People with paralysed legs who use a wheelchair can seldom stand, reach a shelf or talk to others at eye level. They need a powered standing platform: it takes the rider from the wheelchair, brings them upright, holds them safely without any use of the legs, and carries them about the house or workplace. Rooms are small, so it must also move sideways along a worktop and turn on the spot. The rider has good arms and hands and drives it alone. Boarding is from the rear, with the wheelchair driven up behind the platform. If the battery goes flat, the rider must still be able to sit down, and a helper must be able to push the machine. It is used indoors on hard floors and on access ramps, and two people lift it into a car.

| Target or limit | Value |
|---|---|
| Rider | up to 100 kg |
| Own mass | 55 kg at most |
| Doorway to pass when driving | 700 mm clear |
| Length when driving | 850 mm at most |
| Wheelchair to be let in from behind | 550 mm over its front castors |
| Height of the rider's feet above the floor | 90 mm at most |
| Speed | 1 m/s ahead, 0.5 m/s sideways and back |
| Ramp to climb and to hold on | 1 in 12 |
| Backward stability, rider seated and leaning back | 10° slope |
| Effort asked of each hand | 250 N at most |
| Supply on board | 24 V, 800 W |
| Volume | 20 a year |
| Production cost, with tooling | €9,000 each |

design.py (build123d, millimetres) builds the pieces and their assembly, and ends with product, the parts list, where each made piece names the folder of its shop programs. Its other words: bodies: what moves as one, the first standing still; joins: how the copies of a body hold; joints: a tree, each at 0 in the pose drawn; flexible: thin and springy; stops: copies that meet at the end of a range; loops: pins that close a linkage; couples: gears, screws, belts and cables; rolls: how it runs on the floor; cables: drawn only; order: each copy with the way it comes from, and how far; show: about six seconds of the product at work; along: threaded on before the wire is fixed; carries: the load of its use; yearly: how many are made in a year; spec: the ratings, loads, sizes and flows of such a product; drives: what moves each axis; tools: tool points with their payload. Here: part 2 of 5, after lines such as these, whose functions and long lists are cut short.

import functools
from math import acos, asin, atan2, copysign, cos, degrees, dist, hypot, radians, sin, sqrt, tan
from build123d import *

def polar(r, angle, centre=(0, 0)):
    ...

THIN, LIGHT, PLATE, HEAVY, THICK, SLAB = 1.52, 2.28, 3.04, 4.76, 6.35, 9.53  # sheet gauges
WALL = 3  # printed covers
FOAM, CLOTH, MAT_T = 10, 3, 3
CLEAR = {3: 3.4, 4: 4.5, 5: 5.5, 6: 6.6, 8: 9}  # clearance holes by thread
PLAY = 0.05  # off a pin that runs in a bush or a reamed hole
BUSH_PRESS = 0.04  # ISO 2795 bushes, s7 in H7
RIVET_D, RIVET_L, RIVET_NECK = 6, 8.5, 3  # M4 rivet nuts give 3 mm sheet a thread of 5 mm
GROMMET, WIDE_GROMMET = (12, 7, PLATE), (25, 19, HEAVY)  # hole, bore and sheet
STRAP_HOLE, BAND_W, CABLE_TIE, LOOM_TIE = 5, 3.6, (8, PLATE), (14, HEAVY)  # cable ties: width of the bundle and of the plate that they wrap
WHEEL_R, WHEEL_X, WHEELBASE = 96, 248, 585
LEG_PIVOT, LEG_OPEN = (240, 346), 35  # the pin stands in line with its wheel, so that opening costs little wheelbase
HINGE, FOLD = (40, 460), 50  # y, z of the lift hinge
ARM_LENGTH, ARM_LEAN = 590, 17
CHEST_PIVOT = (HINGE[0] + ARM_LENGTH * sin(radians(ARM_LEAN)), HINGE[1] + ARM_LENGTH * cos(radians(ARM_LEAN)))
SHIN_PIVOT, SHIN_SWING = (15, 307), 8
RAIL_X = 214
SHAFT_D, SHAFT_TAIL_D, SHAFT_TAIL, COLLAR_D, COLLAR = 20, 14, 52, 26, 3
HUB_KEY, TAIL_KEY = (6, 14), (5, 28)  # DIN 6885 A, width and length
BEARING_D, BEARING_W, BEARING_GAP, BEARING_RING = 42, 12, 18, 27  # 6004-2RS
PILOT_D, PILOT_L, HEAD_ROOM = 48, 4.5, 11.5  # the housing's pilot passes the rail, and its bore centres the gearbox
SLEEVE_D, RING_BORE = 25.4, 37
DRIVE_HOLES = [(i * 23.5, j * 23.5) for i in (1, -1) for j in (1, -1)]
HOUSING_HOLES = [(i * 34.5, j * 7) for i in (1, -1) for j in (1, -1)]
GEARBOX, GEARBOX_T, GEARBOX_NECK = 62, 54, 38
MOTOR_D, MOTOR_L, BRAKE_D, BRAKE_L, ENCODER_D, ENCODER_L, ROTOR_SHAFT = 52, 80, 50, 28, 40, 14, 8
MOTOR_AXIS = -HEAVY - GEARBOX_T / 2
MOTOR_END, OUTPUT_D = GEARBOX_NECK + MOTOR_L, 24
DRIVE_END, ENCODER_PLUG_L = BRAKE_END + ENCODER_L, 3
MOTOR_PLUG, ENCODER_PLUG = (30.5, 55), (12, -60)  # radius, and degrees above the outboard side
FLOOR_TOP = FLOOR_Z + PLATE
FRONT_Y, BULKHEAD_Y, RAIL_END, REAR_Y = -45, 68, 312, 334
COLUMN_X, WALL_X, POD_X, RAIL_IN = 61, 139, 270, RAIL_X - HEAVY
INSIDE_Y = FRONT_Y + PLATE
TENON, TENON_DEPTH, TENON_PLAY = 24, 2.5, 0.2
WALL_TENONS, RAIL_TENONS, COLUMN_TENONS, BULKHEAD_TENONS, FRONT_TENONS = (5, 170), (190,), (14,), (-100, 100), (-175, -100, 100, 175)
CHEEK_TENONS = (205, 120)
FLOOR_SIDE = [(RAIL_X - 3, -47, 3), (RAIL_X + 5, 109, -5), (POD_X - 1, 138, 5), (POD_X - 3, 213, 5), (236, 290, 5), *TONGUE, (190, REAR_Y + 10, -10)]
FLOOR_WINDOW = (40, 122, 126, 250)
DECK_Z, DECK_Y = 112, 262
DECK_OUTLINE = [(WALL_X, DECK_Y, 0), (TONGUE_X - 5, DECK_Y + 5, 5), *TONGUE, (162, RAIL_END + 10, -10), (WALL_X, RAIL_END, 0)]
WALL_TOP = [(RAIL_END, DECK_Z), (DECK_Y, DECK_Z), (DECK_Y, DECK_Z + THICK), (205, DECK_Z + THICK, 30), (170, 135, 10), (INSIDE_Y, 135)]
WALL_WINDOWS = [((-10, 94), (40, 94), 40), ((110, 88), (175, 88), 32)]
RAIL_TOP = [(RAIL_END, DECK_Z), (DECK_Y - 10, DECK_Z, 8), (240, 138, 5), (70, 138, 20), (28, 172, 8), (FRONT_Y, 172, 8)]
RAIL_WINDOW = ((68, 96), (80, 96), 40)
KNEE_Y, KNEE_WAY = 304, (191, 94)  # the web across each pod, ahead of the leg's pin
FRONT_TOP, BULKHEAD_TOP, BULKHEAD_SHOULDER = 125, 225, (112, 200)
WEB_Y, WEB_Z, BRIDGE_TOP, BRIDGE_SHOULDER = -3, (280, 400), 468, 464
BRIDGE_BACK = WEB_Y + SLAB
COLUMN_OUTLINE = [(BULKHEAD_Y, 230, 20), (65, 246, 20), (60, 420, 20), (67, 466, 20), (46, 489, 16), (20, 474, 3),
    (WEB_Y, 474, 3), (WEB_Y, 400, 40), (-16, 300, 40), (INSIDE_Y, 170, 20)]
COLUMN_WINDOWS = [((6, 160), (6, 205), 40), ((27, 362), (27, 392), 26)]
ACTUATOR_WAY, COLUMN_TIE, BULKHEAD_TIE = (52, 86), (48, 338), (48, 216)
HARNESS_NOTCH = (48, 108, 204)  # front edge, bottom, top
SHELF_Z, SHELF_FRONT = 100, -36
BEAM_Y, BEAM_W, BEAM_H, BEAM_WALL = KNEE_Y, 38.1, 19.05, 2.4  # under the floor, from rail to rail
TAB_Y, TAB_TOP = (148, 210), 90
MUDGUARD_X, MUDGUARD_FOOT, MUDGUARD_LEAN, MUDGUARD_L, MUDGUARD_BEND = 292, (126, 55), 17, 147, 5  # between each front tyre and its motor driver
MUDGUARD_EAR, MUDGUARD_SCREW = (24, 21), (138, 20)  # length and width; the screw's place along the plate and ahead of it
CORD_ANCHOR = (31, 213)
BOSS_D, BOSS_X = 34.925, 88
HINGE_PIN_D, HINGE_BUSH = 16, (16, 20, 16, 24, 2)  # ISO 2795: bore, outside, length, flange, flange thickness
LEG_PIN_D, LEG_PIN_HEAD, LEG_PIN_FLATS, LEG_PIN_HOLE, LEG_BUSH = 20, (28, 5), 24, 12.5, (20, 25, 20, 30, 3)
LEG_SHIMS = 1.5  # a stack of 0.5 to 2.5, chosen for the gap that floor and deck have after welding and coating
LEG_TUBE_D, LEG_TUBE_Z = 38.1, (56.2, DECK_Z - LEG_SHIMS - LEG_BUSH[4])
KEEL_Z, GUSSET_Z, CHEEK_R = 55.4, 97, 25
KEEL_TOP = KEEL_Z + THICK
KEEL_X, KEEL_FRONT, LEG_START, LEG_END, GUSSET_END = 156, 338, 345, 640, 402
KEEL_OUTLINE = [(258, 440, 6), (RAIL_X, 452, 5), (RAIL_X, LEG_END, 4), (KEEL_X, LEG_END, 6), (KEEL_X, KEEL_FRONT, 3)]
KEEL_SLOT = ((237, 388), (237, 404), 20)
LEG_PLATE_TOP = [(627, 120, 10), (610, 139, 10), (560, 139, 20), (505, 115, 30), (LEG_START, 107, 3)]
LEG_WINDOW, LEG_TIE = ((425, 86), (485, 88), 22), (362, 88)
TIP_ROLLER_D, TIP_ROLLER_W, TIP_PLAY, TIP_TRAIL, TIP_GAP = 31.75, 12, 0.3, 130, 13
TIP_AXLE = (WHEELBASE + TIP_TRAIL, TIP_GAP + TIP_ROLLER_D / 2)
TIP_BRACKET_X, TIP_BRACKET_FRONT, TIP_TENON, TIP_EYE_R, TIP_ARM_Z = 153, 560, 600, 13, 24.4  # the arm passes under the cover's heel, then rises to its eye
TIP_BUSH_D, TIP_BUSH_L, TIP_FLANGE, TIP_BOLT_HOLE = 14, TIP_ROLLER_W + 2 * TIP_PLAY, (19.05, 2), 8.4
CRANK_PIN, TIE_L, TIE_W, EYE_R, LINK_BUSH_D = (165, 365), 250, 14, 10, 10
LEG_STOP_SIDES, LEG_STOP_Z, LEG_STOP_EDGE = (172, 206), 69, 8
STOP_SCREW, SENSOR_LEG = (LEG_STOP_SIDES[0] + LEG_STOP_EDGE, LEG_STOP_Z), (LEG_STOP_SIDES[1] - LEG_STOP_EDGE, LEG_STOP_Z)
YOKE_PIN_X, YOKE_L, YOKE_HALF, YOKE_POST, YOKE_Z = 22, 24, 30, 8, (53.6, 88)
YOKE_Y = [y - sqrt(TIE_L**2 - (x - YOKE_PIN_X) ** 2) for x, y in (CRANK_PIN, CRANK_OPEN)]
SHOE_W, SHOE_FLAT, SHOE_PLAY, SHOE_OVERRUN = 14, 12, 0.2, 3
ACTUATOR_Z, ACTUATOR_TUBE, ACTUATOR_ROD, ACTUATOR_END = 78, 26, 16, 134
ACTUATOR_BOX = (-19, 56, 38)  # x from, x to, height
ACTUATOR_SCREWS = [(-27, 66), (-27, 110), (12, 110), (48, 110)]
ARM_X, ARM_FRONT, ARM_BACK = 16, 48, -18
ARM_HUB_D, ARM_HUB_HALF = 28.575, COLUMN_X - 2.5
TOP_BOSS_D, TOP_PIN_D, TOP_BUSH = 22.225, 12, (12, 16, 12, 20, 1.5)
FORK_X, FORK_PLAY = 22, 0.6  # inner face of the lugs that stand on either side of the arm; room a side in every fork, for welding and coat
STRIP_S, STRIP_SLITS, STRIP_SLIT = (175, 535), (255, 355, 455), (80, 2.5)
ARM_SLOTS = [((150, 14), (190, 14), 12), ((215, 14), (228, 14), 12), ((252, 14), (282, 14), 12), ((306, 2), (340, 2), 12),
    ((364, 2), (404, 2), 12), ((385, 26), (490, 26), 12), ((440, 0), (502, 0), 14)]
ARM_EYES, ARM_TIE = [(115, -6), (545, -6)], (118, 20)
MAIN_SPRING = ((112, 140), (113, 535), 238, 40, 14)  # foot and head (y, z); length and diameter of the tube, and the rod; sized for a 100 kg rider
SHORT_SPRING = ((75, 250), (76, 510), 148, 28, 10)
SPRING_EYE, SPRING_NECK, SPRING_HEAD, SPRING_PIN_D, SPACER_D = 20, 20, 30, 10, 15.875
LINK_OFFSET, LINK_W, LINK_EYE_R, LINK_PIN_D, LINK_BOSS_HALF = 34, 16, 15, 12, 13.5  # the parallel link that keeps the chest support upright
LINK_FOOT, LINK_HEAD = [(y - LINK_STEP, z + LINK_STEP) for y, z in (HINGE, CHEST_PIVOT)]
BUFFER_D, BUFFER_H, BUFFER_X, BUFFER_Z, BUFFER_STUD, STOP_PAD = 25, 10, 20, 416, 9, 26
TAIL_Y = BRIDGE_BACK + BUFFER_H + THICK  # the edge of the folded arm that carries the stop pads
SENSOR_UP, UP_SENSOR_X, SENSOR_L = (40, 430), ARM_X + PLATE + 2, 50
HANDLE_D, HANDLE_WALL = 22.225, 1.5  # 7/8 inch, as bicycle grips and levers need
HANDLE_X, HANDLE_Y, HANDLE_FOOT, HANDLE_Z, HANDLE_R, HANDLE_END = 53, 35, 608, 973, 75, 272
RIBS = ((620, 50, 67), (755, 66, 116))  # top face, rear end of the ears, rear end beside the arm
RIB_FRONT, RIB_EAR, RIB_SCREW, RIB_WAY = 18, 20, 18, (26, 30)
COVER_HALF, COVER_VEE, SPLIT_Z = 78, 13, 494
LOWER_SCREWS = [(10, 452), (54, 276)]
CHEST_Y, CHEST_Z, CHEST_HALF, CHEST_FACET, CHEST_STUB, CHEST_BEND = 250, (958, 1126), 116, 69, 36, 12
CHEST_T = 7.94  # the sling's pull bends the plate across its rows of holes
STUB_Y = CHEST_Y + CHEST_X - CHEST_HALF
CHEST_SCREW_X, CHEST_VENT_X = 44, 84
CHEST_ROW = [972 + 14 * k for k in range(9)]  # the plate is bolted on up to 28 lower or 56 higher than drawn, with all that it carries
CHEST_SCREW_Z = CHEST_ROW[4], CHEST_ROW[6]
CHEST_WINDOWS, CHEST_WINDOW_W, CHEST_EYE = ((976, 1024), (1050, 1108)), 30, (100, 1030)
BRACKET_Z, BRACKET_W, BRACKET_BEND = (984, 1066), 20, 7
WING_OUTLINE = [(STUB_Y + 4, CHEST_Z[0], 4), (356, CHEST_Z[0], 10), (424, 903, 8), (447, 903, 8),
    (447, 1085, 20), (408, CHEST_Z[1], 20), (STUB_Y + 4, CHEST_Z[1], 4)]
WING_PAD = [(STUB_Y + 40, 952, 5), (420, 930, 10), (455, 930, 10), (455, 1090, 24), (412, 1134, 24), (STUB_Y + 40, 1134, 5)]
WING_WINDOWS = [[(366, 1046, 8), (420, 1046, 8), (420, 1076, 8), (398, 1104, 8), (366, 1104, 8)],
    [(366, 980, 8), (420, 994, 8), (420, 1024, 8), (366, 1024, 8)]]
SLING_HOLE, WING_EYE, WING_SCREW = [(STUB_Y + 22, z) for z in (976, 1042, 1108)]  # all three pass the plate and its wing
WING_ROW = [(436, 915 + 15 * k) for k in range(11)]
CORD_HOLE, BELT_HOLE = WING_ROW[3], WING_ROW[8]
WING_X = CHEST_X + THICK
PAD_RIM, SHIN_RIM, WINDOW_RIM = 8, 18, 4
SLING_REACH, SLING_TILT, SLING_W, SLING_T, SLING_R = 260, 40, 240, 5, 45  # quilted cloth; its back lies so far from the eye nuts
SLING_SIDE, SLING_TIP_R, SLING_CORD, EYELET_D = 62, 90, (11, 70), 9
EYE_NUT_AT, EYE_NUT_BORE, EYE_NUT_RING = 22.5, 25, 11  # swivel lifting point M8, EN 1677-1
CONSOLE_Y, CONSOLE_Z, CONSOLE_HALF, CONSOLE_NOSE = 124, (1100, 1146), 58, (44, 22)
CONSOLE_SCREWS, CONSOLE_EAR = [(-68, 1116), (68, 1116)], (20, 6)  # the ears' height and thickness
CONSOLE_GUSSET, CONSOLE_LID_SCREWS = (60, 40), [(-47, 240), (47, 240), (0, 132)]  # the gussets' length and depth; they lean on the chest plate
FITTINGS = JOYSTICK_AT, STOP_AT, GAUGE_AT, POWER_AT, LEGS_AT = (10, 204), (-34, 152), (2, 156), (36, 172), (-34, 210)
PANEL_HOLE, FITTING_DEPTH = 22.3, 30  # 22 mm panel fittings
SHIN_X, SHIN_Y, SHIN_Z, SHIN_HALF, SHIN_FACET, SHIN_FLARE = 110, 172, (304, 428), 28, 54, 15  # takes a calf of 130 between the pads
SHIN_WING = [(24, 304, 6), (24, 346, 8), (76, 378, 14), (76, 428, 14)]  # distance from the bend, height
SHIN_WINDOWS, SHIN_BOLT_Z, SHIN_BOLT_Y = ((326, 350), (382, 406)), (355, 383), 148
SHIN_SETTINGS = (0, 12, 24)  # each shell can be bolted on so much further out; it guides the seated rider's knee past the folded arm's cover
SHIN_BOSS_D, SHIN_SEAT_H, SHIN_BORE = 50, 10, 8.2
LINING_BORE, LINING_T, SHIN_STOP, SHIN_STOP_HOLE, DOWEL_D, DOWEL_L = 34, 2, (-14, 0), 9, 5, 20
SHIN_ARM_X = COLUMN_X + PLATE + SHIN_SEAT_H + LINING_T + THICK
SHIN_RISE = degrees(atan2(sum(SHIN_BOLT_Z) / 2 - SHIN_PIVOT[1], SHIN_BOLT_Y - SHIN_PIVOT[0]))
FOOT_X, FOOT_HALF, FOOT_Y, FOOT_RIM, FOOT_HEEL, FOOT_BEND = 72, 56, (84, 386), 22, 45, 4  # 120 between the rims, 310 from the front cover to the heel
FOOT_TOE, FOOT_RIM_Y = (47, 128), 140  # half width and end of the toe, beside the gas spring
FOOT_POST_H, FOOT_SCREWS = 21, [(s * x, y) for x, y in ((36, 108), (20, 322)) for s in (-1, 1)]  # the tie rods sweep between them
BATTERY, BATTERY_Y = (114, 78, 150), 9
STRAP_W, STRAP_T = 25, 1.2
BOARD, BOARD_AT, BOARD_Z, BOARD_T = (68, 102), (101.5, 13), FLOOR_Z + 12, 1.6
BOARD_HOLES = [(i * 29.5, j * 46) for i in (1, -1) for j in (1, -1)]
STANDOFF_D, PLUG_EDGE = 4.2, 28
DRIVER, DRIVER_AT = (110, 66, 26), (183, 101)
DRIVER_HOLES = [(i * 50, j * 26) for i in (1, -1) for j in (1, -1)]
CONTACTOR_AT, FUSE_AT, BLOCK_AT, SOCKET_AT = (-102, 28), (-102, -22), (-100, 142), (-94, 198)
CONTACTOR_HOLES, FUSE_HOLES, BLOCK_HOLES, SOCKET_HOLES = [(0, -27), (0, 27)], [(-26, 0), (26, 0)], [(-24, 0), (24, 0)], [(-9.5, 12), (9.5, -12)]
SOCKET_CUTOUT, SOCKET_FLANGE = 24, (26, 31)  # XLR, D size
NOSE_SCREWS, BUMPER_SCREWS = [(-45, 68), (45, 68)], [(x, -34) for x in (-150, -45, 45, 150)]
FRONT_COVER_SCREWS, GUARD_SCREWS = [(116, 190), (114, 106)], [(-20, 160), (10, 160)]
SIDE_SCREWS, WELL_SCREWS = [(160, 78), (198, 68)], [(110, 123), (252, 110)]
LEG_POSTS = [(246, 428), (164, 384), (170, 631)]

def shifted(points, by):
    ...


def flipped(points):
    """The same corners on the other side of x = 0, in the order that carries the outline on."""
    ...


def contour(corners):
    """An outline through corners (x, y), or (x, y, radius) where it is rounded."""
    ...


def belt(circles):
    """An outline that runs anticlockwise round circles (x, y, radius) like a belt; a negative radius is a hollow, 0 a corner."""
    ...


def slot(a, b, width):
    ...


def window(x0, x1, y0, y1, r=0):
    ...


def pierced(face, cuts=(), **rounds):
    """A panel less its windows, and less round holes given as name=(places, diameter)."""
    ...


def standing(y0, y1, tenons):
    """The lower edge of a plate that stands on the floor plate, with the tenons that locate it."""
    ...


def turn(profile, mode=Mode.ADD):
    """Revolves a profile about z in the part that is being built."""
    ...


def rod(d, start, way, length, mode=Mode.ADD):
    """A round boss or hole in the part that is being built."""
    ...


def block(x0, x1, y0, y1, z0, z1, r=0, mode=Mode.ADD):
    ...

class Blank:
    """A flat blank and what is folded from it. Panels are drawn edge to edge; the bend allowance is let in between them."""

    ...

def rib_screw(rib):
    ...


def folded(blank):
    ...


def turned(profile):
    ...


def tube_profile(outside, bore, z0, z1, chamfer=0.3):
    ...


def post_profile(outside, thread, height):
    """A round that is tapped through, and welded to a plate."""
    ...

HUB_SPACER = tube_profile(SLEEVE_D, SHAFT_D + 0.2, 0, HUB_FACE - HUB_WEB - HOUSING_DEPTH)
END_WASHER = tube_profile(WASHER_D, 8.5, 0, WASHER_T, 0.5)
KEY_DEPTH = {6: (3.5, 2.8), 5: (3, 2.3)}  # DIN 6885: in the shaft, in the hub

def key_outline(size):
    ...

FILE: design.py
def make_hub_spacer():
    return turned(HUB_SPACER)


def make_end_washer():
    return turned(END_WASHER)


# ================================================================ welded base
def plate(face, t, cuts=(), **rounds):
    """A flat piece: its outline less windows and round holes, raised to the sheet's thickness."""
    with BuildPart() as piece:
        extrude(pierced(face, cuts, **rounds), t, dir=(0, 0, 1))
    return piece.part


def both(points):
    return list(points) + flipped(points)


def mortise(x, y, along_y, t):
    dx, dy = (t / 2 + TENON_PLAY, TENON / 2 + TENON_PLAY)[:: 1 if along_y else -1]
    return window(x - dx, x + dx, y - dy, y + dy)


def tie_holes(at, tie):
    """The two holes of a cable tie, one above the other; it is drawn tight against their walls."""
    return [(at[0], at[1] + s * (tie[0] + sqrt(STRAP_HOLE**2 - BAND_W**2)) / 2) for s in (1, -1)]


FOOT_POSTS = both(shifted(FOOT_SCREWS, (FOOT_X, 0)))
FLOOR_NUTS = shifted(CONTACTOR_HOLES, CONTACTOR_AT) + shifted(FUSE_HOLES, FUSE_AT)


def make_floor_plate():
    reach = SHOE_FLAT / 2 - SHOE_PLAY
    cuts = [slot((0, YOKE_Y[0] - reach - SHOE_OVERRUN), (0, YOKE_Y[1] + reach), SHOE_W + 2 * SHOE_PLAY)]
    for s in (1, -1):
        cuts += [window(s * FLOOR_WINDOW[0], s * FLOOR_WINDOW[1], *FLOOR_WINDOW[2:], 12)]
        cuts += [mortise(s * (x + t / 2), y, True, t) for x, t, ys in ((WALL_X, PLATE, WALL_TENONS),
            (RAIL_IN, HEAVY, RAIL_TENONS), (COLUMN_X, PLATE, COLUMN_TENONS)) for y in ys]
    cuts += [mortise(x, y + PLATE / 2, False, PLATE) for y, xs in ((BULKHEAD_Y, BULKHEAD_TENONS), (FRONT_Y, FRONT_TENONS)) for x in xs]
    return plate(
        belt(both(FLOOR_SIDE)), PLATE, cuts, pins=(both([LEG_PIVOT]), LEG_PIN_HOLE), standoffs=(shifted(BOARD_HOLES, BOARD_AT), STANDOFF_D),
        nuts=(BUMPER_SCREWS + FLOOR_NUTS, RIVET_D), posts=(FOOT_POSTS, CLEAR[5]),
    )


def make_side_rail():
    return plate(
        contour(standing(FRONT_Y, RAIL_END, RAIL_TENONS) + RAIL_TOP), HEAVY, [slot(*RAIL_WINDOW)],
        pilot=([(0, WHEEL_R)], PILOT_D + 0.3), drive=(shifted(DRIVE_HOLES, (0, WHEEL_R)), CLEAR[6]),
        m6=(shifted(HOUSING_HOLES, (0, WHEEL_R)), 6), m4=(GUARD_SCREWS + shifted(DRIVER_HOLES, DRIVER_AT), 4),
    )


def make_inner_wall():
    outline = contour(standing(INSIDE_Y, RAIL_END, WALL_TENONS) + WALL_TOP)
    return plate(outline, PLATE, [slot(*w) for w in WALL_WINDOWS], nuts=(WELL_SCREWS, RIVET_D))


def make_front_member():
    x0, x1, h = ACTUATOR_BOX
    way_in = window(x0 - 1, x1 + 1, ACTUATOR_Z - h / 2 - 1, ACTUATOR_Z + h / 2 + 1, 3)
    usb_port = window(BOARD_AT[0] - 10, BOARD_AT[0] + 10, BOARD_Z - 1, BOARD_Z + 19, 3)
    return plate(contour(standing(-RAIL_IN, RAIL_IN, FRONT_TENONS) + both([(RAIL_IN, FRONT_TOP)])), PLATE, [way_in, usb_port], nuts=(ACTUATOR_SCREWS, RIVET_D))


def make_bulkhead():
    top = both([(WALL_X, BULKHEAD_SHOULDER[1] - 20, 5), (BULKHEAD_SHOULDER[0], BULKHEAD_TOP, 8)])
    cuts = [slot((s * 40, 125), (s * 40, 185), 24) for s in (1, -1)]
    cuts += [mortise(s * (ARM_X + PLATE / 2), z, True, PLATE) for s in (1, -1) for z in CHEEK_TENONS]
    return plate(
        contour(standing(-WALL_X, WALL_X, BULKHEAD_TENONS) + top), PLATE, cuts,
        actuator=([(0, ACTUATOR_Z)], ACTUATOR_TUBE + 1), socket=([SOCKET_AT], SOCKET_CUTOUT), cords=(both([CORD_ANCHOR]), 6),
        m3=(shifted(SOCKET_HOLES, SOCKET_AT), 3), nuts=(both(FRONT_COVER_SCREWS) + shifted(BLOCK_HOLES, BLOCK_AT), RIVET_D),
        tie=([p[::-1] for p in tie_holes(BULKHEAD_TIE[::-1], CABLE_TIE)], STRAP_HOLE),
    )


def make_column_plate():
    y, z0, z1 = HARNESS_NOTCH
    notch = [(BULKHEAD_Y, z0), (y, z0, 6), (y, z1, 6), (BULKHEAD_Y, z1)]
    return plate(
        contour(standing(INSIDE_Y, BULKHEAD_Y, COLUMN_TENONS) + notch + COLUMN_OUTLINE), PLATE, [slot(*w) for w in COLUMN_WINDOWS],
        hinge=([HINGE], HINGE_PIN_D + 1), posts=(LOWER_SCREWS, CLEAR[4]), clamp=([SHIN_PIVOT], CLEAR[8] + 1), sensor=([SENSOR_UP], 8),
        grommet=([ACTUATOR_WAY], GROMMET[0]), tie=([p[::-1] for p in tie_holes(COLUMN_TIE[::-1], CABLE_TIE)], STRAP_HOLE),
    )


def make_column_web():
    return plate(window(-COLUMN_X, COLUMN_X, *WEB_Z), PLATE, [slot((0, WEB_Z[0] + 45), (0, WEB_Z[0] + 75), 56)])


def make_column_bridge():
    """The bar across the column's head that takes the pull of the parallel link, the upright stop and the buffers. Its shoulders space the link's lugs."""
    half = [(COLUMN_X, WEB_Z[1]), (COLUMN_X, BRIDGE_SHOULDER), (FORK_X, BRIDGE_SHOULDER), (FORK_X, BRIDGE_TOP)]
    return plate(contour(both(half)), SLAB, m6=(both([(BUFFER_X, BUFFER_Z)]), 6))


def make_battery_shelf():
    cuts = [slot((-STRAP_W / 2 - 1, y), (STRAP_W / 2 + 1, y), 4) for y in (BATTERY_Y + BATTERY[1] / 2 + 1,)]
    notch = [(-STRAP_W / 2 - 1, SHELF_FRONT), (-STRAP_W / 2 - 1, BATTERY_Y - BATTERY[1] / 2),
        (STRAP_W / 2 + 1, BATTERY_Y - BATTERY[1] / 2), (STRAP_W / 2 + 1, SHELF_FRONT)]
    return plate(contour([(-COLUMN_X, SHELF_FRONT), *notch, (COLUMN_X, SHELF_FRONT), (COLUMN_X, BULKHEAD_Y), (-COLUMN_X, BULKHEAD_Y)]), PLATE, cuts)


def make_spring_cheek():
    back, main, short = BULKHEAD_Y + PLATE, MAIN_SPRING[0], SHORT_SPRING[0]
    tenons = [(back - depth, z + k * TENON / 2, 0) for z in CHEEK_TENONS for depth, k in ((0, 1), (TENON_DEPTH, 1), (TENON_DEPTH, -1), (0, -1))]
    outline = belt([(back, FLOOR_TOP, 0), (main[0] + 16, FLOOR_TOP, 0), (*main, 15), (main[0] - 8, main[1] + 26, -10), (*short, 13),
        (back, BULKHEAD_TOP + 1, 0), *tenons])
    return plate(outline, PLATE, pins=([main, short], SPRING_PIN_D))


def make_link_lug():
    outline = belt([(BRIDGE_BACK, BUFFER_Z + 21, 0), (BRIDGE_BACK + 8, BUFFER_Z + 21, 0), (*LINK_FOOT, 13),
        (WEB_Y, BRIDGE_TOP, 0), (WEB_Y, BRIDGE_SHOULDER, 0), (BRIDGE_BACK, BRIDGE_SHOULDER, 0)])
    return plate(outline, HEAVY, pin=([LINK_FOOT], LINK_PIN_D))


def make_pivot_deck():
    return plate(belt(DECK_OUTLINE), THICK, pin=([LEG_PIVOT], LEG_PIN_D))


def make_pivot_web():
    return plate(window(WALL_X + PLATE, RAIL_IN, FLOOR_TOP, DECK_Z), HEAVY, grommet=([KNEE_WAY], WIDE_GROMMET[0]), m8=([STOP_SCREW, SENSOR_LEG], 8))


def make_cover_tab():
    return plate(contour([(TAB_Y[0], FLOOR_TOP), (TAB_Y[1], FLOOR_TOP), (TAB_Y[1], TAB_TOP - 12, 5), (TAB_Y[0], TAB_TOP, 5)]),
        PLATE, nuts=(SIDE_SCREWS, RIVET_D))


def blank_mudguard(hand):
    """Drawn in x and up its slope; the ear turns forward, and takes a screw of the side cover."""
    edge, (length, width), (along, ahead) = MUDGUARD_X - PLATE - MUDGUARD_BEND, MUDGUARD_EAR, MUDGUARD_SCREW
    handed = lambda points: points if hand > 0 else flipped(points)
    root = [(edge, MUDGUARD_L), (edge, MUDGUARD_L - length)]
    blank = Blank(contour(handed([(RAIL_X, MUDGUARD_L), *root, (edge - 4, MUDGUARD_L - length - 4), (edge - 4, 0, 8), (RAIL_X, 0)])), PLATE, MUDGUARD_BEND)
    ear = contour(handed([*root, (edge + width, MUDGUARD_L - length, 8), (edge + width, MUDGUARD_L, 5)]))
    blank.flange(0, *handed(root), 90, pierced(ear, nut=(handed([(edge + ahead - PLATE - MUDGUARD_BEND, along)]), RIVET_D)))
    return blank


def make_mudguard_left():
    return folded(blank_mudguard(1))


def make_mudguard_right():
    return folded(blank_mudguard(-1))


def make_rear_beam():
    with BuildPart() as beam:
        with BuildSketch(Plane.YZ):
            RectangleRounded(BEAM_W, BEAM_H, 2 * BEAM_WALL)
            RectangleRounded(BEAM_W - 2 * BEAM_WALL, BEAM_H - 2 * BEAM_WALL, BEAM_WALL, mode=Mode.SUBTRACT)
        extrude(amount=RAIL_X, both=True)
    return beam.part


HINGE_BOSS = tube_profile(BOSS_D, HINGE_PIN_D, 0, BOSS_X - COLUMN_X - PLATE, 0.5)


def make_hinge_boss():
    return turned(HINGE_BOSS)


# ================================================================ rear legs
def make_leg_keel():
    """The lower plate of a leg. The tie rod works on its inner edge; the stop block and the anti-tip bracket each stand in a notch."""
    x0, x1, outer = LEG_STOP_SIDES[0] - TENON_PLAY, LEG_STOP_SIDES[1] + TENON_PLAY, KEEL_OUTLINE[0][0]
    notch = [(x0, KEEL_FRONT), (x0, KEEL_FRONT + THICK), (x1, KEEL_FRONT + THICK), (x1, KEEL_FRONT)]
    with BuildSketch() as outline:
        add(contour([*KEEL_OUTLINE, *notch, (outer, KEEL_FRONT)]))
        add(mortise(TIP_BRACKET_X + THICK / 2, TIP_TENON, True, THICK), mode=Mode.SUBTRACT)
        with Locations(LEG_PIVOT):
            Circle(CHEEK_R)
    return plate(outline.sketch.face(), THICK, [slot(*KEEL_SLOT)], tube=([LEG_PIVOT], LEG_TUBE_D + 0.3),
        crank=([CRANK_PIN], 6), posts=(LEG_POSTS, CLEAR[4]))


def make_leg_gusset():
    return plate(belt([(*LEG_PIVOT, CHEEK_R), (RAIL_X + 8, GUSSET_END - 4, 4), (RAIL_X, GUSSET_END, 0), (RAIL_X, LEG_START, 0)]),
        HEAVY, tube=([LEG_PIVOT], LEG_TUBE_D + 0.3))


def make_leg_plate():
    axle = (WHEELBASE, WHEEL_R)
    outline = contour([(LEG_START, KEEL_TOP), (LEG_PLATE_TOP[0][0], KEEL_TOP), *LEG_PLATE_TOP])
    return plate(outline, HEAVY, [slot(*LEG_WINDOW)], pilot=([axle], PILOT_D + 0.3), drive=(shifted(DRIVE_HOLES, axle), CLEAR[6]),
        m6=(shifted(HOUSING_HOLES, axle), 6), tie=(tie_holes(LEG_TIE, LOOM_TIE), STRAP_HOLE))


def make_leg_stop():
    (x0, x1), top = LEG_STOP_SIDES, LEG_STOP_Z + LEG_STOP_EDGE
    return plate(contour([(x0, KEEL_Z), (x1, KEEL_Z), (x1, top, 4), (x0, top, 4)]), THICK)


def make_anti_tip_bracket():
    """Drawn in y and z. Its shoulders bear under the keel and set the roller's height, and its eye reaches out under the leg cover's heel."""
    tenon = [(TIP_TENON + k * TENON / 2, z, 0) for z, k in ((KEEL_Z, 1), (KEEL_TOP, 1), (KEEL_TOP, -1), (KEEL_Z, -1))]
    outline = belt([(TIP_BRACKET_FRONT, KEEL_Z, 0), (TIP_BRACKET_FRONT + 6, KEEL_Z - 6, 6), (LEG_END, TIP_ARM_Z, TIP_EYE_R), (*TIP_AXLE, TIP_EYE_R),
        (LEG_END + 6, TIP_ARM_Z + TIP_EYE_R + 6, -6), (LEG_END, KEEL_Z, 0), *tenon])
    return plate(outline, THICK, bolt=([TIP_AXLE], TIP_BOLT_HOLE))


TIP_ROLLER = tube_profile(TIP_ROLLER_D, TIP_BUSH_D, 0, TIP_ROLLER_W, 0.8)
TIP_BUSH = [(TIP_BOLT_HOLE, 0), (TIP_BUSH_D - TIP_PLAY, 0, 0.3), (TIP_BUSH_D - TIP_PLAY, TIP_BUSH_L), (TIP_FLANGE[0], TIP_BUSH_L),
    (TIP_FLANGE[0], TIP_BUSH_L + TIP_FLANGE[1], 0.3), (TIP_BOLT_HOLE, TIP_BUSH_L + TIP_FLANGE[1])]


def make_anti_tip_roller():
    return turned(TIP_ROLLER)


def make_anti_tip_bush():
    """The bolt clamps it to the bracket, and the roller turns on it."""
    return turned(TIP_BUSH)


LEG_TUBE = tube_profile(LEG_TUBE_D, LEG_BUSH[1], 0, LEG_TUBE_Z[1] - LEG_TUBE_Z[0], 0.5)
LEG_PIN_L, LEG_PIN_THREAD = DECK_Z + THICK + LEG_SHIMS - FLOOR_TOP, 21  # its shoulder is drawn down on the floor, and its head stays clear of the deck
LEG_PIN = [
    (0, -LEG_PIN_THREAD), (12, -LEG_PIN_THREAD, 1.2), (12, 0), (LEG_PIN_D - PLAY, 0, 0.5), (LEG_PIN_D - PLAY, LEG_PIN_L),
    (LEG_PIN_HEAD[0], LEG_PIN_L), (LEG_PIN_HEAD[0], LEG_PIN_L + LEG_PIN_HEAD[1], 0.5), (0, LEG_PIN_L + LEG_PIN_HEAD[1]),
]
LINK_BUSH_H = HEAVY + 0.6
LINK_BUSH = [(6.2, 0), (LINK_BUSH_D - PLAY, 0, 0.3), (LINK_BUSH_D - PLAY, LINK_BUSH_H), (15, LINK_BUSH_H),
    (15, LINK_BUSH_H + 1.5, 0.3), (6.2, LINK_BUSH_H + 1.5)]


def make_leg_tube():
    return turned(LEG_TUBE)


def make_leg_pin():
    with BuildPart() as pin:
        turn(LEG_PIN)
        for s in (1, -1):
            block(s * LEG_PIN_FLATS / 2, s * LEG_PIN_HEAD[0], -LEG_PIN_HEAD[0], LEG_PIN_HEAD[0], LEG_PIN_L, LEG_PIN_L + LEG_PIN_HEAD[1], mode=Mode.SUBTRACT)
    return pin.part


def link_bar(length, width, eye, hole):
    half = [(0, 0, eye), (2 * eye + 4, -width / 2 - 20, -20), (length - 2 * eye - 4, -width / 2 - 20, -20)]
    return plate(belt(half + [(length - x, -y, r) for x, y, r in half]), HEAVY, eyes=([(0, 0), (length, 0)], hole))


def make_tie_rod():
    return link_bar(TIE_L, TIE_W, EYE_R, LINK_BUSH_D)


def make_link_bush():
    return turned(LINK_BUSH)


def make_guide_shoe():
    return plate(slot((0, -SHOE_FLAT / 2), (0, SHOE_FLAT / 2), SHOE_W), HEAVY, screw=([(0, 0)], 6.2))


YOKE_FILLET, YOKE_THREAD, YOKE_BORE = 3.5, 14, 8.5
YOKE = both([(YOKE_HALF, YOKE_Z[0]), (YOKE_HALF, KEEL_TOP), (YOKE_POST, KEEL_TOP, YOKE_FILLET), (YOKE_POST, YOKE_Z[1], 3)])

def make_yoke():
    """Drawn in x and height; z runs forward from its rear face."""
    with BuildPart() as yoke:
        extrude(contour(YOKE), YOKE_L, dir=(0, 0, 1))
        rod(YOKE_BORE, (0, ACTUATOR_Z, 0), (0, 0, 1), YOKE_L, Mode.SUBTRACT)
        for s in (1, -1):
            rod(6, (s * YOKE_PIN_X, KEEL_TOP, YOKE_L / 2), (0, -1, 0), KEEL_TOP - YOKE_Z[0], Mode.SUBTRACT)
        rod(6, (0, YOKE_Z[0], YOKE_L / 2), (0, 1, 0), YOKE_THREAD, Mode.SUBTRACT)
    return yoke.part


# ================================================================ lift arm
def on_arm(point, lean=ARM_LEAN):
    y, z = point[0] - HINGE[0], point[1] - HINGE[1]
    return y * sin(radians(lean)) + z * cos(radians(lean)), z * sin(radians(lean)) - y * cos(radians(lean))


def off_arm(s, w):
    return polar(w, 180 - ARM_LEAN, polar(s, 90 - ARM_LEAN, HINGE))


def make_arm_plate():
    short, main = on_arm(SHORT_SPRING[1]), on_arm(MAIN_SPRING[1])
    low = BUFFER_Z - STOP_PAD / 2
    tail = [(*on_arm((y, z), ARM_LEAN + FOLD), r) for y, z, r in ((TAIL_Y, low + STOP_PAD, 0), (TAIL_Y, low, 0), (TAIL_Y + 12, low + 8, 8))]
    outline = belt([
        *tail, (25, -32, 14), (58, -50, -11), (*main, 17), (175, ARM_BACK - 40, -40), (ARM_LENGTH, 0, -ARM_BACK),
        (ARM_LENGTH - 15, 33, -13), (ARM_LENGTH - 48, ARM_FRONT - 6, 6), (32, ARM_FRONT - 8, 8), (*on_arm(LINK_FOOT), -SPACER_D / 2), (0, 0, 21),
    ])
    return plate(outline, PLATE, [slot(*s) for s in ARM_SLOTS], hub=([(0, 0)], ARM_HUB_D + 0.3), top=([(ARM_LENGTH, 0)], TOP_BOSS_D + 0.3),
        pins=([short, main], SPRING_PIN_D), eyes=(ARM_EYES, CLEAR[5]), tie=(tie_holes(ARM_TIE, CABLE_TIE), STRAP_HOLE))


def make_stop_pad():
    return plate(window(-STOP_PAD / 2, STOP_PAD / 2, -STOP_PAD / 2, STOP_PAD / 2, 4), THICK)


def make_arm_strip():
    length, width = STRIP_SLIT
    return plate(window(*STRIP_S, -ARM_X, ARM_X), LIGHT, [slot((s - length / 2, 0), (s + length / 2, 0), width) for s in STRIP_SLITS])


def blank_rib(rib):
    """A shelf across the arm that carries the handles, with ears for the upper cover. Its top face is z = 0."""
    z, ear_end, rear = rib
    edge, notch = COVER_HALF - THIN - 0.1 - 2 * PLATE, ARM_X + PLATE + 0.1
    arm_front = HINGE[0] + (z - PLATE - HINGE[1]) * tan(radians(ARM_LEAN)) - ARM_FRONT / cos(radians(ARM_LEAN))
    side = [(edge - 4, RIB_FRONT), (edge, RIB_FRONT + 4), (edge, ear_end), (edge - 4, ear_end + 2),
        (notch + 12, rear, 3), (notch, rear), (notch, arm_front - 0.1)]
    blank = Blank(pierced(contour(both(side)), handles=(both([(HANDLE_X, HANDLE_Y)]), HANDLE_D + 0.3), cables=(both([RIB_WAY]), GROMMET[0])),
        PLATE, place=Pos(0, 0, -PLATE))
    ear = contour([(edge, RIB_FRONT + 4), (edge + RIB_EAR, RIB_FRONT + 4, 4), (edge + RIB_EAR, ear_end, 4), (edge, ear_end)])
    blank.pair((0, 0), edge, RIB_FRONT + 4, ear_end, -90, pierced(ear, nut=([(edge + RIB_SCREW - 2 * PLATE, rib_screw(rib)[0])], RIVET_D)))
    return blank


def make_lower_rib():
    return folded(blank_rib(RIBS[0]))


def make_upper_rib():
    return folded(blank_rib(RIBS[1]))


HANDLE_RISE, HANDLE_REACH = HANDLE_Z - HANDLE_FOOT, HANDLE_END - HANDLE_X


def make_handle():
    with BuildPart() as handle:
        with BuildLine(Plane.XZ) as path:
            FilletPolyline((0, 0), (0, HANDLE_RISE), (HANDLE_REACH, HANDLE_RISE), radius=HANDLE_R)
        with BuildSketch():
            Circle(HANDLE_D / 2)
            Circle(HANDLE_D / 2 - HANDLE_WALL, mode=Mode.SUBTRACT)
        sweep(path=path.line)
    return handle.part


def make_parallel_link():
    return link_bar(ARM_LENGTH, LINK_W, LINK_EYE_R, TOP_BOSS_D + 0.3)


STUD, KNOB_STUD, KNOB_RELIEF, PIN_NOSE = 14, 8, (3.7, 2), 3  # thread relief DIN 76 B
CHEST_CLIP = (10, 20, 1.2)  # DIN 6799: groove, outside, thickness
CLIP_X = FORK_X + HEAVY + FORK_PLAY
CLIP_GROOVE = CHEST_CLIP[2] + 0.1
CHEST_PIN_HALF = CLIP_X + CLIP_GROOVE + PIN_NOSE


def stud_pin(d, half, thread, stud, relief=None, groove=()):
    """A pin with a threaded stud at each end."""
    root = [(thread, half + relief[1]), (relief[0], half + relief[1]), (relief[0], half)] if relief else [(thread, half)]
    end = [(0, half + stud), (thread, half + stud, 0.9), *root, (d - PLAY, half, 0.5), *groove]
    return [(p[0], -p[1], *p[2:]) for p in end] + end[::-1]


ARM_HUB = tube_profile(ARM_HUB_D, HINGE_BUSH[1], -ARM_HUB_HALF, ARM_HUB_HALF, 0.5)
TOP_BOSS_HALF = FORK_X - TOP_BUSH[4] - 0.2
TOP_BOSS = tube_profile(TOP_BOSS_D, TOP_BUSH[1], -TOP_BOSS_HALF, TOP_BOSS_HALF, 0.3)
LINK_BOSS = tube_profile(TOP_BOSS_D, TOP_BUSH[1], -LINK_BOSS_HALF, LINK_BOSS_HALF, 0.3)
LINK_HALF = LINK_BOSS_HALF + TOP_BUSH[4]
HINGE_PIN = stud_pin(HINGE_PIN_D, BOSS_X - 0.4, 8, STUD)
# The chest pin's full body runs through both reamed brackets, which it presses with 36 MPa. Two clips keep it there; its knobs are only caps.
CHEST_PIN = stud_pin(TOP_PIN_D, CHEST_PIN_HALF, 5, KNOB_STUD, KNOB_RELIEF,
    [(TOP_PIN_D - PLAY, CLIP_X + CLIP_GROOVE), (CHEST_CLIP[0], CLIP_X + CLIP_GROOVE), (CHEST_CLIP[0], CLIP_X), (TOP_PIN_D - PLAY, CLIP_X)])
SPRING_SPACER = tube_profile(SPACER_D, SPRING_PIN_D + 0.1, 0, ARM_X - SPRING_EYE / 2 - FORK_PLAY)
LINK_SPACER = tube_profile(SPACER_D, LINK_PIN_D + 0.2, 0, FORK_X - LINK_HALF - FORK_PLAY)
COVER_POST = post_profile(9.525, 4, COVER_HALF - THIN - COLUMN_X - PLATE)
FOOT_POST = post_profile(14.287, 5, FOOT_POST_H)


def make_arm_hub():
    return turned(ARM_HUB)


def make_top_boss():
    return turned(TOP_BOSS)


def make_link_boss():
    return turned(LINK_BOSS)


def make_hinge_pin():
    return turned(HINGE_PIN)


def make_chest_pin():
    return turned(CHEST_PIN)


def make_spring_spacer():
    return turned(SPRING_SPACER)


def make_link_spacer():
    return turned(LINK_SPACER)


def make_cover_post():
    return turned(COVER_POST)


def make_foot_post():
    return turned(FOOT_POST)


# ================================================================ chest support
FACING_RIDER = Location(Plane((0, 0, 0), x_dir=(-1, 0, 0), z_dir=(0, 1, 0)))  # a blank that stands across, its top face to the rear


def blank_chest_bracket(hand):
    """The cheek is drawn in y and z; the flange turns outward at the chest plate."""
    line, (z0, z1) = CHEST_Y - HEAVY - BRACKET_BEND, BRACKET_Z
    cheek = belt([(line, z0, 0), (line, z1, 0), (*LINK_HEAD, 15), (*CHEST_PIVOT, 20)])
    blank = Blank(pierced(cheek, pivot=([CHEST_PIVOT], TOP_PIN_D), link=([LINK_HEAD], LINK_PIN_D)), HEAVY, BRACKET_BEND)
    foot = contour([(line, z0), (line + BRACKET_W, z0, 6), (line + BRACKET_W, z1, 6), (line, z1)])
    blank.flange(0, (line, z1), (line, z0), 90 * hand, pierced(foot, bolts=([(line + CHEST_SCREW_X - FORK_X - HEAVY - BRACKET_BEND, z)
        for z in CHEST_SCREW_Z], CLEAR[6])))
    return blank


def make_chest_bracket_left():
    return folded(blank_chest_bracket(1))


def make_chest_bracket_right():
    return folded(blank_chest_bracket(-1))


def blank_chest_plate():
    (z0, z1), facet, stub = CHEST_Z, CHEST_HALF, CHEST_HALF + CHEST_FACET
    vents = [slot((s * CHEST_VENT_X, z0 + 64), (s * CHEST_VENT_X, z1 - 64), 9) for s in (1, -1)]
    middle = pierced(window(-facet, facet, z0, z1), vents, rows=(both([(CHEST_SCREW_X, z) for z in CHEST_ROW]), CLEAR[6]),
        m5=(CONSOLE_SCREWS, 5), eyes=(both([CHEST_EYE]), CLEAR[5]))
    blank, rim = Blank(middle, CHEST_T, CHEST_BEND, FACING_RIDER), (CHEST_FACET - CHEST_WINDOW_W) / 2
    facets = blank.pair((0, 0), facet, z0, z1, 45, pierced(window(facet, stub, z0, z1), [window(facet + rim, stub - rim, *w, 8) for w in CHEST_WINDOWS]))
    side = contour([(stub, z0), (stub + CHEST_STUB, z0, 5), (stub + CHEST_STUB, z1, 5), (stub, z1)])
    sling, eye, screw = shifted([SLING_HOLE, WING_EYE, WING_SCREW], (stub - STUB_Y, 0))
    blank.pair(facets, stub, z0, z1, 45, pierced(side, sling=([sling], CLEAR[8]), m5=([eye], 5), wing=([screw], CLEAR[5])))
    return blank


def make_chest_plate():
    return folded(blank_chest_plate())


def make_chest_wing():
    return plate(contour(WING_OUTLINE), THICK, [contour(w) for w in WING_WINDOWS], screws=([WING_EYE, WING_SCREW], CLEAR[5]),
        m5=(WING_ROW, 5), sling=([SLING_HOLE], CLEAR[8]))


def lining(radius, angle=45):
    """By how much a foam panel is shorter than the metal one at a bend."""
    return (2 * FOAM - radius) * tan(radians(angle / 2))


def blank_chest_pad():
    z0, z1, half = CHEST_Z[0] - PAD_RIM, CHEST_Z[1] + PAD_RIM, CHEST_HALF - lining(CHEST_BEND)
    end = half + CHEST_FACET - lining(CHEST_BEND) - 4
    cuts = [slot((s * CHEST_SCREW_X, CHEST_ROW[0]), (s * CHEST_SCREW_X, CHEST_ROW[-1]), 13) for s in (1, -1)]
    blank = Blank(pierced(window(-half, half, z0, z1), cuts, eyes=(both([CHEST_EYE]), 11)), FOAM, place=FACING_RIDER)
    blank.pair((0, 0), half, z0, z1, 45, contour([(half, z0), (end, z0, 6), (end, z1, 6), (half, z1)]))
    return blank


def make_chest_pad():
    return folded(blank_chest_pad())


def make_wing_pad():
    windows = [Face(contour(w).outer_wire().offset_2d(-WINDOW_RIM)) for w in WING_WINDOWS]
    return plate(contour(WING_PAD), FOAM, windows, screws=([CORD_HOLE, BELT_HOLE], 12))


SLING_PLACE = Pos(0, *polar(SLING_REACH, -SLING_TILT, SLING_HOLE)) * Rot(90 - SLING_TILT, 0, 0)  # z runs from the sling's back to the eye nuts
SLING_X = WING_X + EYE_NUT_AT + SLING_T / 2
SLING_BEND = SLING_R + SLING_T
SLING_CORNER = SLING_X - SLING_BEND
SLING_CORDS = [(SLING_CORNER + SLING_CORD[0], s * SLING_CORD[1]) for s in (1, -1)]


def blank_sling(inset=0, proud=0):
    """The sling's cloth, or the same shape with its edge set in and its faces proud, for the binding."""
    corner, half = SLING_CORNER, SLING_W / 2 - inset
    blank = Blank(window(-corner, corner, -half, half), SLING_T + 2 * proud, SLING_R - proud, Pos(0, 0, -proud))
    side = belt([(corner, -half, 0), (corner + SLING_SIDE - SLING_TIP_R, 0, SLING_TIP_R - inset), (corner, half, 0)])
    blank.pair((0, 0), corner, -half, half, 90, side if proud else pierced(side, cords=(SLING_CORDS, EYELET_D)))
    return blank


def make_hip_sling():
    return folded(blank_sling())


def console_outline(inset):
    nose, cheek = CONSOLE_NOSE
    return contour(both([(nose - inset / 2, CONSOLE_Y + inset, 4), (CONSOLE_HALF - inset, CONSOLE_Y + cheek + inset / 2, 4),
        (CONSOLE_HALF - inset, CHEST_Y - inset, 2)]))


CONSOLE_GLAND = (0, 228)


def make_console():
    z0, z1 = CONSOLE_Z
    with BuildPart() as console:
        extrude(Pos(0, 0, z0) * console_outline(0), z1 - z0, dir=(0, 0, 1))
        chamfer(console.edges().group_by(Axis.Z)[-1], 1.5)
        extrude(Pos(0, 0, z0) * console_outline(WALL), z1 - z0 - WALL, dir=(0, 0, 1), mode=Mode.SUBTRACT)
        for x, y in FITTINGS:
            rod(PANEL_HOLE, (x, y, z1), (0, 0, -1), WALL, Mode.SUBTRACT)
        for x, y in CONSOLE_LID_SCREWS:  # bosses for heat-set inserts
            rod(10, (x, y, z0), (0, 0, 1), z1 - z0 - 1)
            rod(4, (x, y, z0), (0, 0, 1), 9, Mode.SUBTRACT)
        (length, depth), (height, t) = CONSOLE_GUSSET, CONSOLE_EAR
        gusset = contour([(CHEST_Y - length, z0), (CHEST_Y - t, z0 - depth), (CHEST_Y - 2, z0 - depth), (CHEST_Y - 2, z0)])
        for x, z in CONSOLE_SCREWS:
            s = copysign(1, x)
            inner = s * (CONSOLE_HALF - WALL)
            extrude(Plane.YZ.offset(inner) * gusset, WALL, dir=(s, 0, 0))
            ear = contour([(inner, z0 - depth), (inner + s * t, z0 - depth), (x + s * height / 2, z - height / 2, 8), (x + s * height / 2, z + height / 2, 8),
                (inner, z + height / 2)])
            extrude(Plane.XZ.offset(-CHEST_Y) * ear, t, dir=(0, -1, 0))
            rod(CLEAR[5], (x, CHEST_Y, z), (0, -1, 0), t, Mode.SUBTRACT)
    return console.part


def make_console_lid():
    notches = [window(s * (CONSOLE_HALF - WALL - 0.5), s * CONSOLE_HALF, CHEST_Y - CONSOLE_GUSSET[0] - 0.5, CHEST_Y) for s in (1, -1)]
    return plate(console_outline(0.3), PLATE, notches, screws=(CONSOLE_LID_SCREWS, CLEAR[3]), cable=([CONSOLE_GLAND], 12.2))


# ================================================================ shin supports and foot plates
SHIN_SEAT = post_profile(SHIN_BOSS_D, 8, SHIN_SEAT_H)
SHIN_BOLTS = [(SHIN_BOLT_Y, z) for z in SHIN_BOLT_Z]
SHIN_PITCH = SHIN_BOLT_Z[1] - SHIN_BOLT_Z[0]


def make_shin_seat():
    """It stays inside the column's cover. The arm's dowel ends its swing at the sides of the wide hole."""
    with BuildPart() as seat:
        turn(SHIN_SEAT)
        with Locations(SHIN_STOP):
            Hole(SHIN_STOP_HOLE / 2)
    return seat.part


def make_shin_boss():
    return plate(Face(Wire.make_circle(SHIN_BOSS_D / 2)), THICK, pivot=([(0, 0)], SHIN_BORE), dowel=([SHIN_STOP], DOWEL_D))


def make_shin_arm():
    along = lambda s, w=0: polar(w, SHIN_RISE + 90, polar(s, SHIN_RISE, SHIN_PIVOT))
    outline = belt([(*along(-30), 16), (*along(-27, -25), -8), (*SHIN_PIVOT, 27), (*along(38, -29), -14), (*SHIN_BOLTS[0], 10),
        (*SHIN_BOLTS[1], 10), (*along(38, 29), -14), (*SHIN_PIVOT, 27), (*along(-27, 25), -8)])
    cuts = [slot(along(40), along(72), 8), slot(along(88), along(118), 8)]
    return plate(outline, THICK, cuts, pivot=([SHIN_PIVOT], SHIN_BORE), dowel=(shifted([SHIN_STOP], SHIN_PIVOT), DOWEL_D),
        lobe=([along(-35)], 6.5), bolts=(SHIN_BOLTS, CLEAR[5]))


def blank_shin_bracket():
    """Drawn in y and in height from the middle of its screws; the flange turns outward at the shell."""
    line, half, bolts = SHIN_Y - HEAVY - BRACKET_BEND, SHIN_PITCH / 2 + 9, (-SHIN_PITCH / 2, SHIN_PITCH / 2)
    first = line + SHIN_X - SHIN_ARM_X - THICK - HEAVY - BRACKET_BEND
    end = first + SHIN_SETTINGS[-1] + 9
    leg = contour([(line, -half), (line, half), (SHIN_BOLT_Y - 9, half, 5), (SHIN_BOLT_Y - 9, -half, 5)])
    blank = Blank(pierced(leg, arm=([(SHIN_BOLT_Y, z) for z in bolts], CLEAR[5])), HEAVY, BRACKET_BEND)
    foot = contour([(line, -half), (end, -half, 5), (end, half, 5), (line, half)])
    blank.flange(0, (line, half), (line, -half), 90, pierced(foot, shell=([(first + out, z) for out in SHIN_SETTINGS for z in bolts], CLEAR[5])))
    return blank


def make_shin_bracket():
    return folded(blank_shin_bracket())


SHIN_CORD = (SHIN_HALF + SHIN_FACET + 58, 400)


def blank_shin_shell():
    (z0, z1), facet, wing = SHIN_Z, SHIN_HALF, SHIN_HALF + SHIN_FACET
    front = pierced(window(-facet, facet, z0, z1), [slot((0, z0 + 16), (0, z0 + 36), 12), slot((0, z1 - 30), (0, z1 - 16), 12)],
        bolts=([(0, z) for z in SHIN_BOLT_Z], CLEAR[5]))
    blank = Blank(front, HEAVY, place=FACING_RIDER)
    middle = facet + SHIN_FACET / 2
    facets = blank.pair((0, 0), facet, z0, z1, 45, pierced(window(facet, wing, z0, z1), [slot((middle, a), (middle, b), 18) for a, b in SHIN_WINDOWS]))
    blank.pair(facets, wing, z0, z1, 45 - SHIN_FLARE, pierced(contour([(wing, z0), *shifted(SHIN_WING, (wing, 0)), (wing, z1)]),
        [slot((wing + 26, 384), (wing + 26, 406), 18)], cord=([SHIN_CORD], 6)))
    return blank


def make_shin_shell():
    return folded(blank_shin_shell())


def blank_shin_pad():
    z0, z1, short = SHIN_Z[0] - SHIN_RIM, SHIN_Z[1] + SHIN_RIM, lining(HEAVY, 45 - SHIN_FLARE)
    facet = SHIN_HALF - lining(HEAVY)
    wing = facet + SHIN_FACET - lining(HEAVY) - short
    blank = Blank(pierced(window(-facet, facet, z0, z1), bolts=([(0, z) for z in SHIN_BOLT_Z], 10)), FOAM, place=FACING_RIDER)
    facets = blank.pair((0, 0), facet, z0, z1, 45, window(facet, wing, z0, z1))
    rim = [(wing + d - short + PAD_RIM, z1 if z == SHIN_Z[1] else z - SHIN_RIM, r + 2) for d, z, r in SHIN_WING]
    blank.pair(facets, wing, z0, z1, 45 - SHIN_FLARE, contour([(wing, z0), *rim, (wing, z1)]))
    return blank


def make_shin_pad():
    return folded(blank_shin_pad())


def blank_foot_plate():
    (y0, y1), half = FOOT_Y, FOOT_HALF
    rim_end, heel = y1 - 8, half - 8
    sole = [(FOOT_TOE[0], y0, 8), FOOT_TOE, (half, FOOT_RIM_Y), (half, rim_end), (heel, y1)]
    blank = Blank(pierced(contour(both(sole)), screws=(FOOT_SCREWS, CLEAR[5])), PLATE, FOOT_BEND)
    rim = contour([(half, FOOT_RIM_Y), (half + FOOT_RIM, FOOT_RIM_Y, 8), (half + FOOT_RIM, rim_end, 8), (half, rim_end)])
    blank.pair((0, 0), half, FOOT_RIM_Y, rim_end, 90, rim)
    blank.flange(0, (-heel, y1), (heel, y1), 90, contour([(-heel, y1), (heel, y1), (heel, y1 + FOOT_HEEL, 25), (-heel, y1 + FOOT_HEEL, 25)]))
    return blank


def make_foot_plate():
    return folded(blank_foot_plate())


def make_foot_mat():
    sole = [(FOOT_TOE[0], FOOT_Y[0] + 2, 8), FOOT_TOE, (FOOT_HALF - 2, FOOT_RIM_Y), (FOOT_HALF - 2, FOOT_Y[1] - 8, 6)]
    return plate(contour(both(sole)), MAT_T, screws=(FOOT_SCREWS, 12))


def make_controller_board():
    return plate(window(-BOARD[0] / 2, BOARD[0] / 2, -BOARD[1] / 2, BOARD[1] / 2), BOARD_T, screws=(BOARD_HOLES, 3.2))


# ================================================================ bought parts
BUTTON = {3: (5.7, 1.65, 2), 4: (7.6, 2.2, 2.5), 5: (9.5, 2.75, 3), 6: (10.5, 3.3, 4), 8: (14, 4.4, 5)}  # ISO 7380: head, height, key
SOCKET = {3: (5.5, 3, 2.5), 4: (7, 4, 3), 5: (8.5, 5, 4), 8: (13, 8, 6)}  # ISO 4762


def hexagon(across, z0, z1, mode=Mode.ADD):
    extrude(Pos(0, 0, z0) * contour([polar(across / sqrt(3), 60 * k) for k in range(6)]), z1 - z0, dir=(0, 0, 1), mode=mode)


def make_screw(standard, d, length):
    head, height, key = (BUTTON if standard == "ISO7380" else SOCKET)[d]
    crown = [(head, height / 4), (head * 0.55, height)] if standard == "ISO7380" else [(head, height)]
    with BuildPart() as screw:
        turn([(0, -length), (d, -length), (d, 0), (head, 0), *crown, (0, height)])
        hexagon(key, height * 0.4, height, Mode.SUBTRACT)
    return screw.part


# ISO 7379: shoulder and its length, thread and its length, head and its height, key. The nut draws its washer against the shoulder's end,
# which stands 1.5 or more beyond the fork.
SHOULDER_SCREWS = {"Spring": (SPRING_PIN_D, 40, 8, 13, 16, 7, 5), "Link": (LINK_PIN_D, 55, 10, 16, 18, 9, 6)}
WASHERS = {8: (16, 8.4, 0, 1.6), 10: (20, 10.5, 0, 2)}  # ISO 7089


def make_shoulder_screw(kind):
    d, length, thread, tail, head, height, key = SHOULDER_SCREWS[kind]
    with BuildPart() as screw:
        turn([(0, -length - tail), (thread, -length - tail, 0.8), (thread, -length), (d - PLAY, -length, 0.3), (d - PLAY, 0),
            (head, 0), (head, height, 0.8), (0, height)])
        hexagon(key, height * 0.4, height, Mode.SUBTRACT)
    return screw.part


STOP_SCREW_L, STOP_SCREW_HEAD = 35, 5.3  # ISO 4017 M8


def make_stop_screw():
    with BuildPart() as screw:
        hexagon(13, 0, STOP_SCREW_HEAD)
        rod(8, (0, 0, 0), (0, 0, -1), STOP_SCREW_L)
    return screw.part


def make_nut(d, across, height, collar=0):
    with BuildPart() as nut:
        hexagon(across, 0, height)
        if collar:
            rod(across * 0.93, (0, 0, 0), (0, 0, 1), collar)
        Hole(d / 2)
    return nut.part


def make_dome_nut():
    with BuildPart() as nut:
        hexagon(8, 0, 4)
        turn([(0, 4), (7.6, 4), (7.6, 6.5), (5.4, 9), (0, 10)])
        rod(5, (0, 0, 0), (0, 0, 1), 6, Mode.SUBTRACT)
    return nut.part


def make_ring(outside, bore, z0, z1):
    return turned([(bore, z0), (outside, z0), (outside, z1), (bore, z1)])


def make_clip(groove, outside, t):
    with BuildPart() as clip:
        turn([(groove, 0), (outside, 0), (outside, t), (groove, t)])
        block(0, outside, -0.42 * groove, 0.42 * groove, 0, t, mode=Mode.SUBTRACT)
    return clip.part


def make_bush(bore, outside, length, flange, t):
    """z = 0 lies under the flange."""
    return turned([(bore, t - length), (outside + BUSH_PRESS, t - length, 0.5), (outside + BUSH_PRESS, 0), (flange, 0), (flange, t), (bore, t)])


def make_rivet_nut():
    """Set flush in a sheet whose face is z = 0. The collar that folds out behind the sheet is left off"""
    return turned([(4, -RIVET_L), (RIVET_D, -RIVET_L, 0.4), (RIVET_D, 0), (CLEAR[4], 0), (CLEAR[4], -RIVET_NECK), (4, -RIVET_NECK)])


def make_key(size):
    return plate(key_outline(size), size[0])


def make_dowel():
    return turned([(0, 0), (DOWEL_D + 0.01, 0, 0.5), (DOWEL_D + 0.01, DOWEL_L, 0.5), (0, DOWEL_L)])


def make_ball_knob(d, thread, depth):
    with BuildPart() as knob:
        with Locations((0, 0, 0.4 * d)):
            Sphere(d / 2)
        split(bisect_by=Plane.XY)
        rod(thread, (0, 0, 0), (0, 0, 1), depth, Mode.SUBTRACT)
    return knob.part


def along_motor(d, x0, x1, mode=Mode.ADD):
    rod(d, (x0, 0, MOTOR_AXIS), (1, 0, 0), x1 - x0, mode)


def make_gearbox():
    """In the wheel's axes, with the motor along +x."""
    with BuildPart() as box:
        block(-GEARBOX / 2, GEARBOX / 2, -GEARBOX / 2, GEARBOX / 2, -HEAVY - GEARBOX_T, -HEAVY, 6)
        chamfer(box.edges().group_by(Axis.Z)[0], 4)
        turn([(0, -HEAVY), (BEARING_D - 0.02, -HEAVY), (BEARING_D - 0.02, 0, 0.5), (RING_BORE, 0), (RING_BORE, -COLLAR - 0.5), (0, -COLLAR - 0.5)])
        along_motor(MOTOR_D, GEARBOX / 2 - 4, GEARBOX_NECK)
        along_motor(ROTOR_SHAFT + 0.2, OUTPUT_D / 2, GEARBOX_NECK, Mode.SUBTRACT)
        rod(OUTPUT_D + 0.2, (0, 0, 0), (0, 0, -1), HEAVY + GEARBOX_T - 3, Mode.SUBTRACT)
        for x, y in DRIVE_HOLES:
            rod(6, (x, y, -HEAVY), (0, 0, -1), 12, Mode.SUBTRACT)
    return box.part


def make_gearbox_output():
    with BuildPart() as output:
        turn(tube_profile(OUTPUT_D, SHAFT_TAIL_D, 3.3 - HEAVY - GEARBOX_T, -COLLAR - 0.5))
        block(0, SHAFT_TAIL_D / 2 + KEY_DEPTH[5][1], -TAIL_KEY[0] / 2, TAIL_KEY[0] / 2, -2 * GEARBOX_T, 0, mode=Mode.SUBTRACT)
    return output.part


def make_motor():
    with BuildPart() as motor:
        along_motor(MOTOR_D, GEARBOX_NECK, MOTOR_END)
        rod(11, (MOTOR_END, 0, MOTOR_AXIS + MOTOR_PLUG[0]), (-1, 0, 0), 18)
        along_motor(ROTOR_SHAFT + 0.2, GEARBOX_NECK, MOTOR_END, Mode.SUBTRACT)
        along_motor(27, GEARBOX_NECK + 10, MOTOR_END - 10, Mode.SUBTRACT)
    return motor.part


def make_motor_rotor():
    with BuildPart() as rotor:
        along_motor(ROTOR_SHAFT, OUTPUT_D / 2 + 0.5, DRIVE_END - 4)
        along_motor(26, GEARBOX_NECK + 10.3, MOTOR_END - 10.3)
    return rotor.part
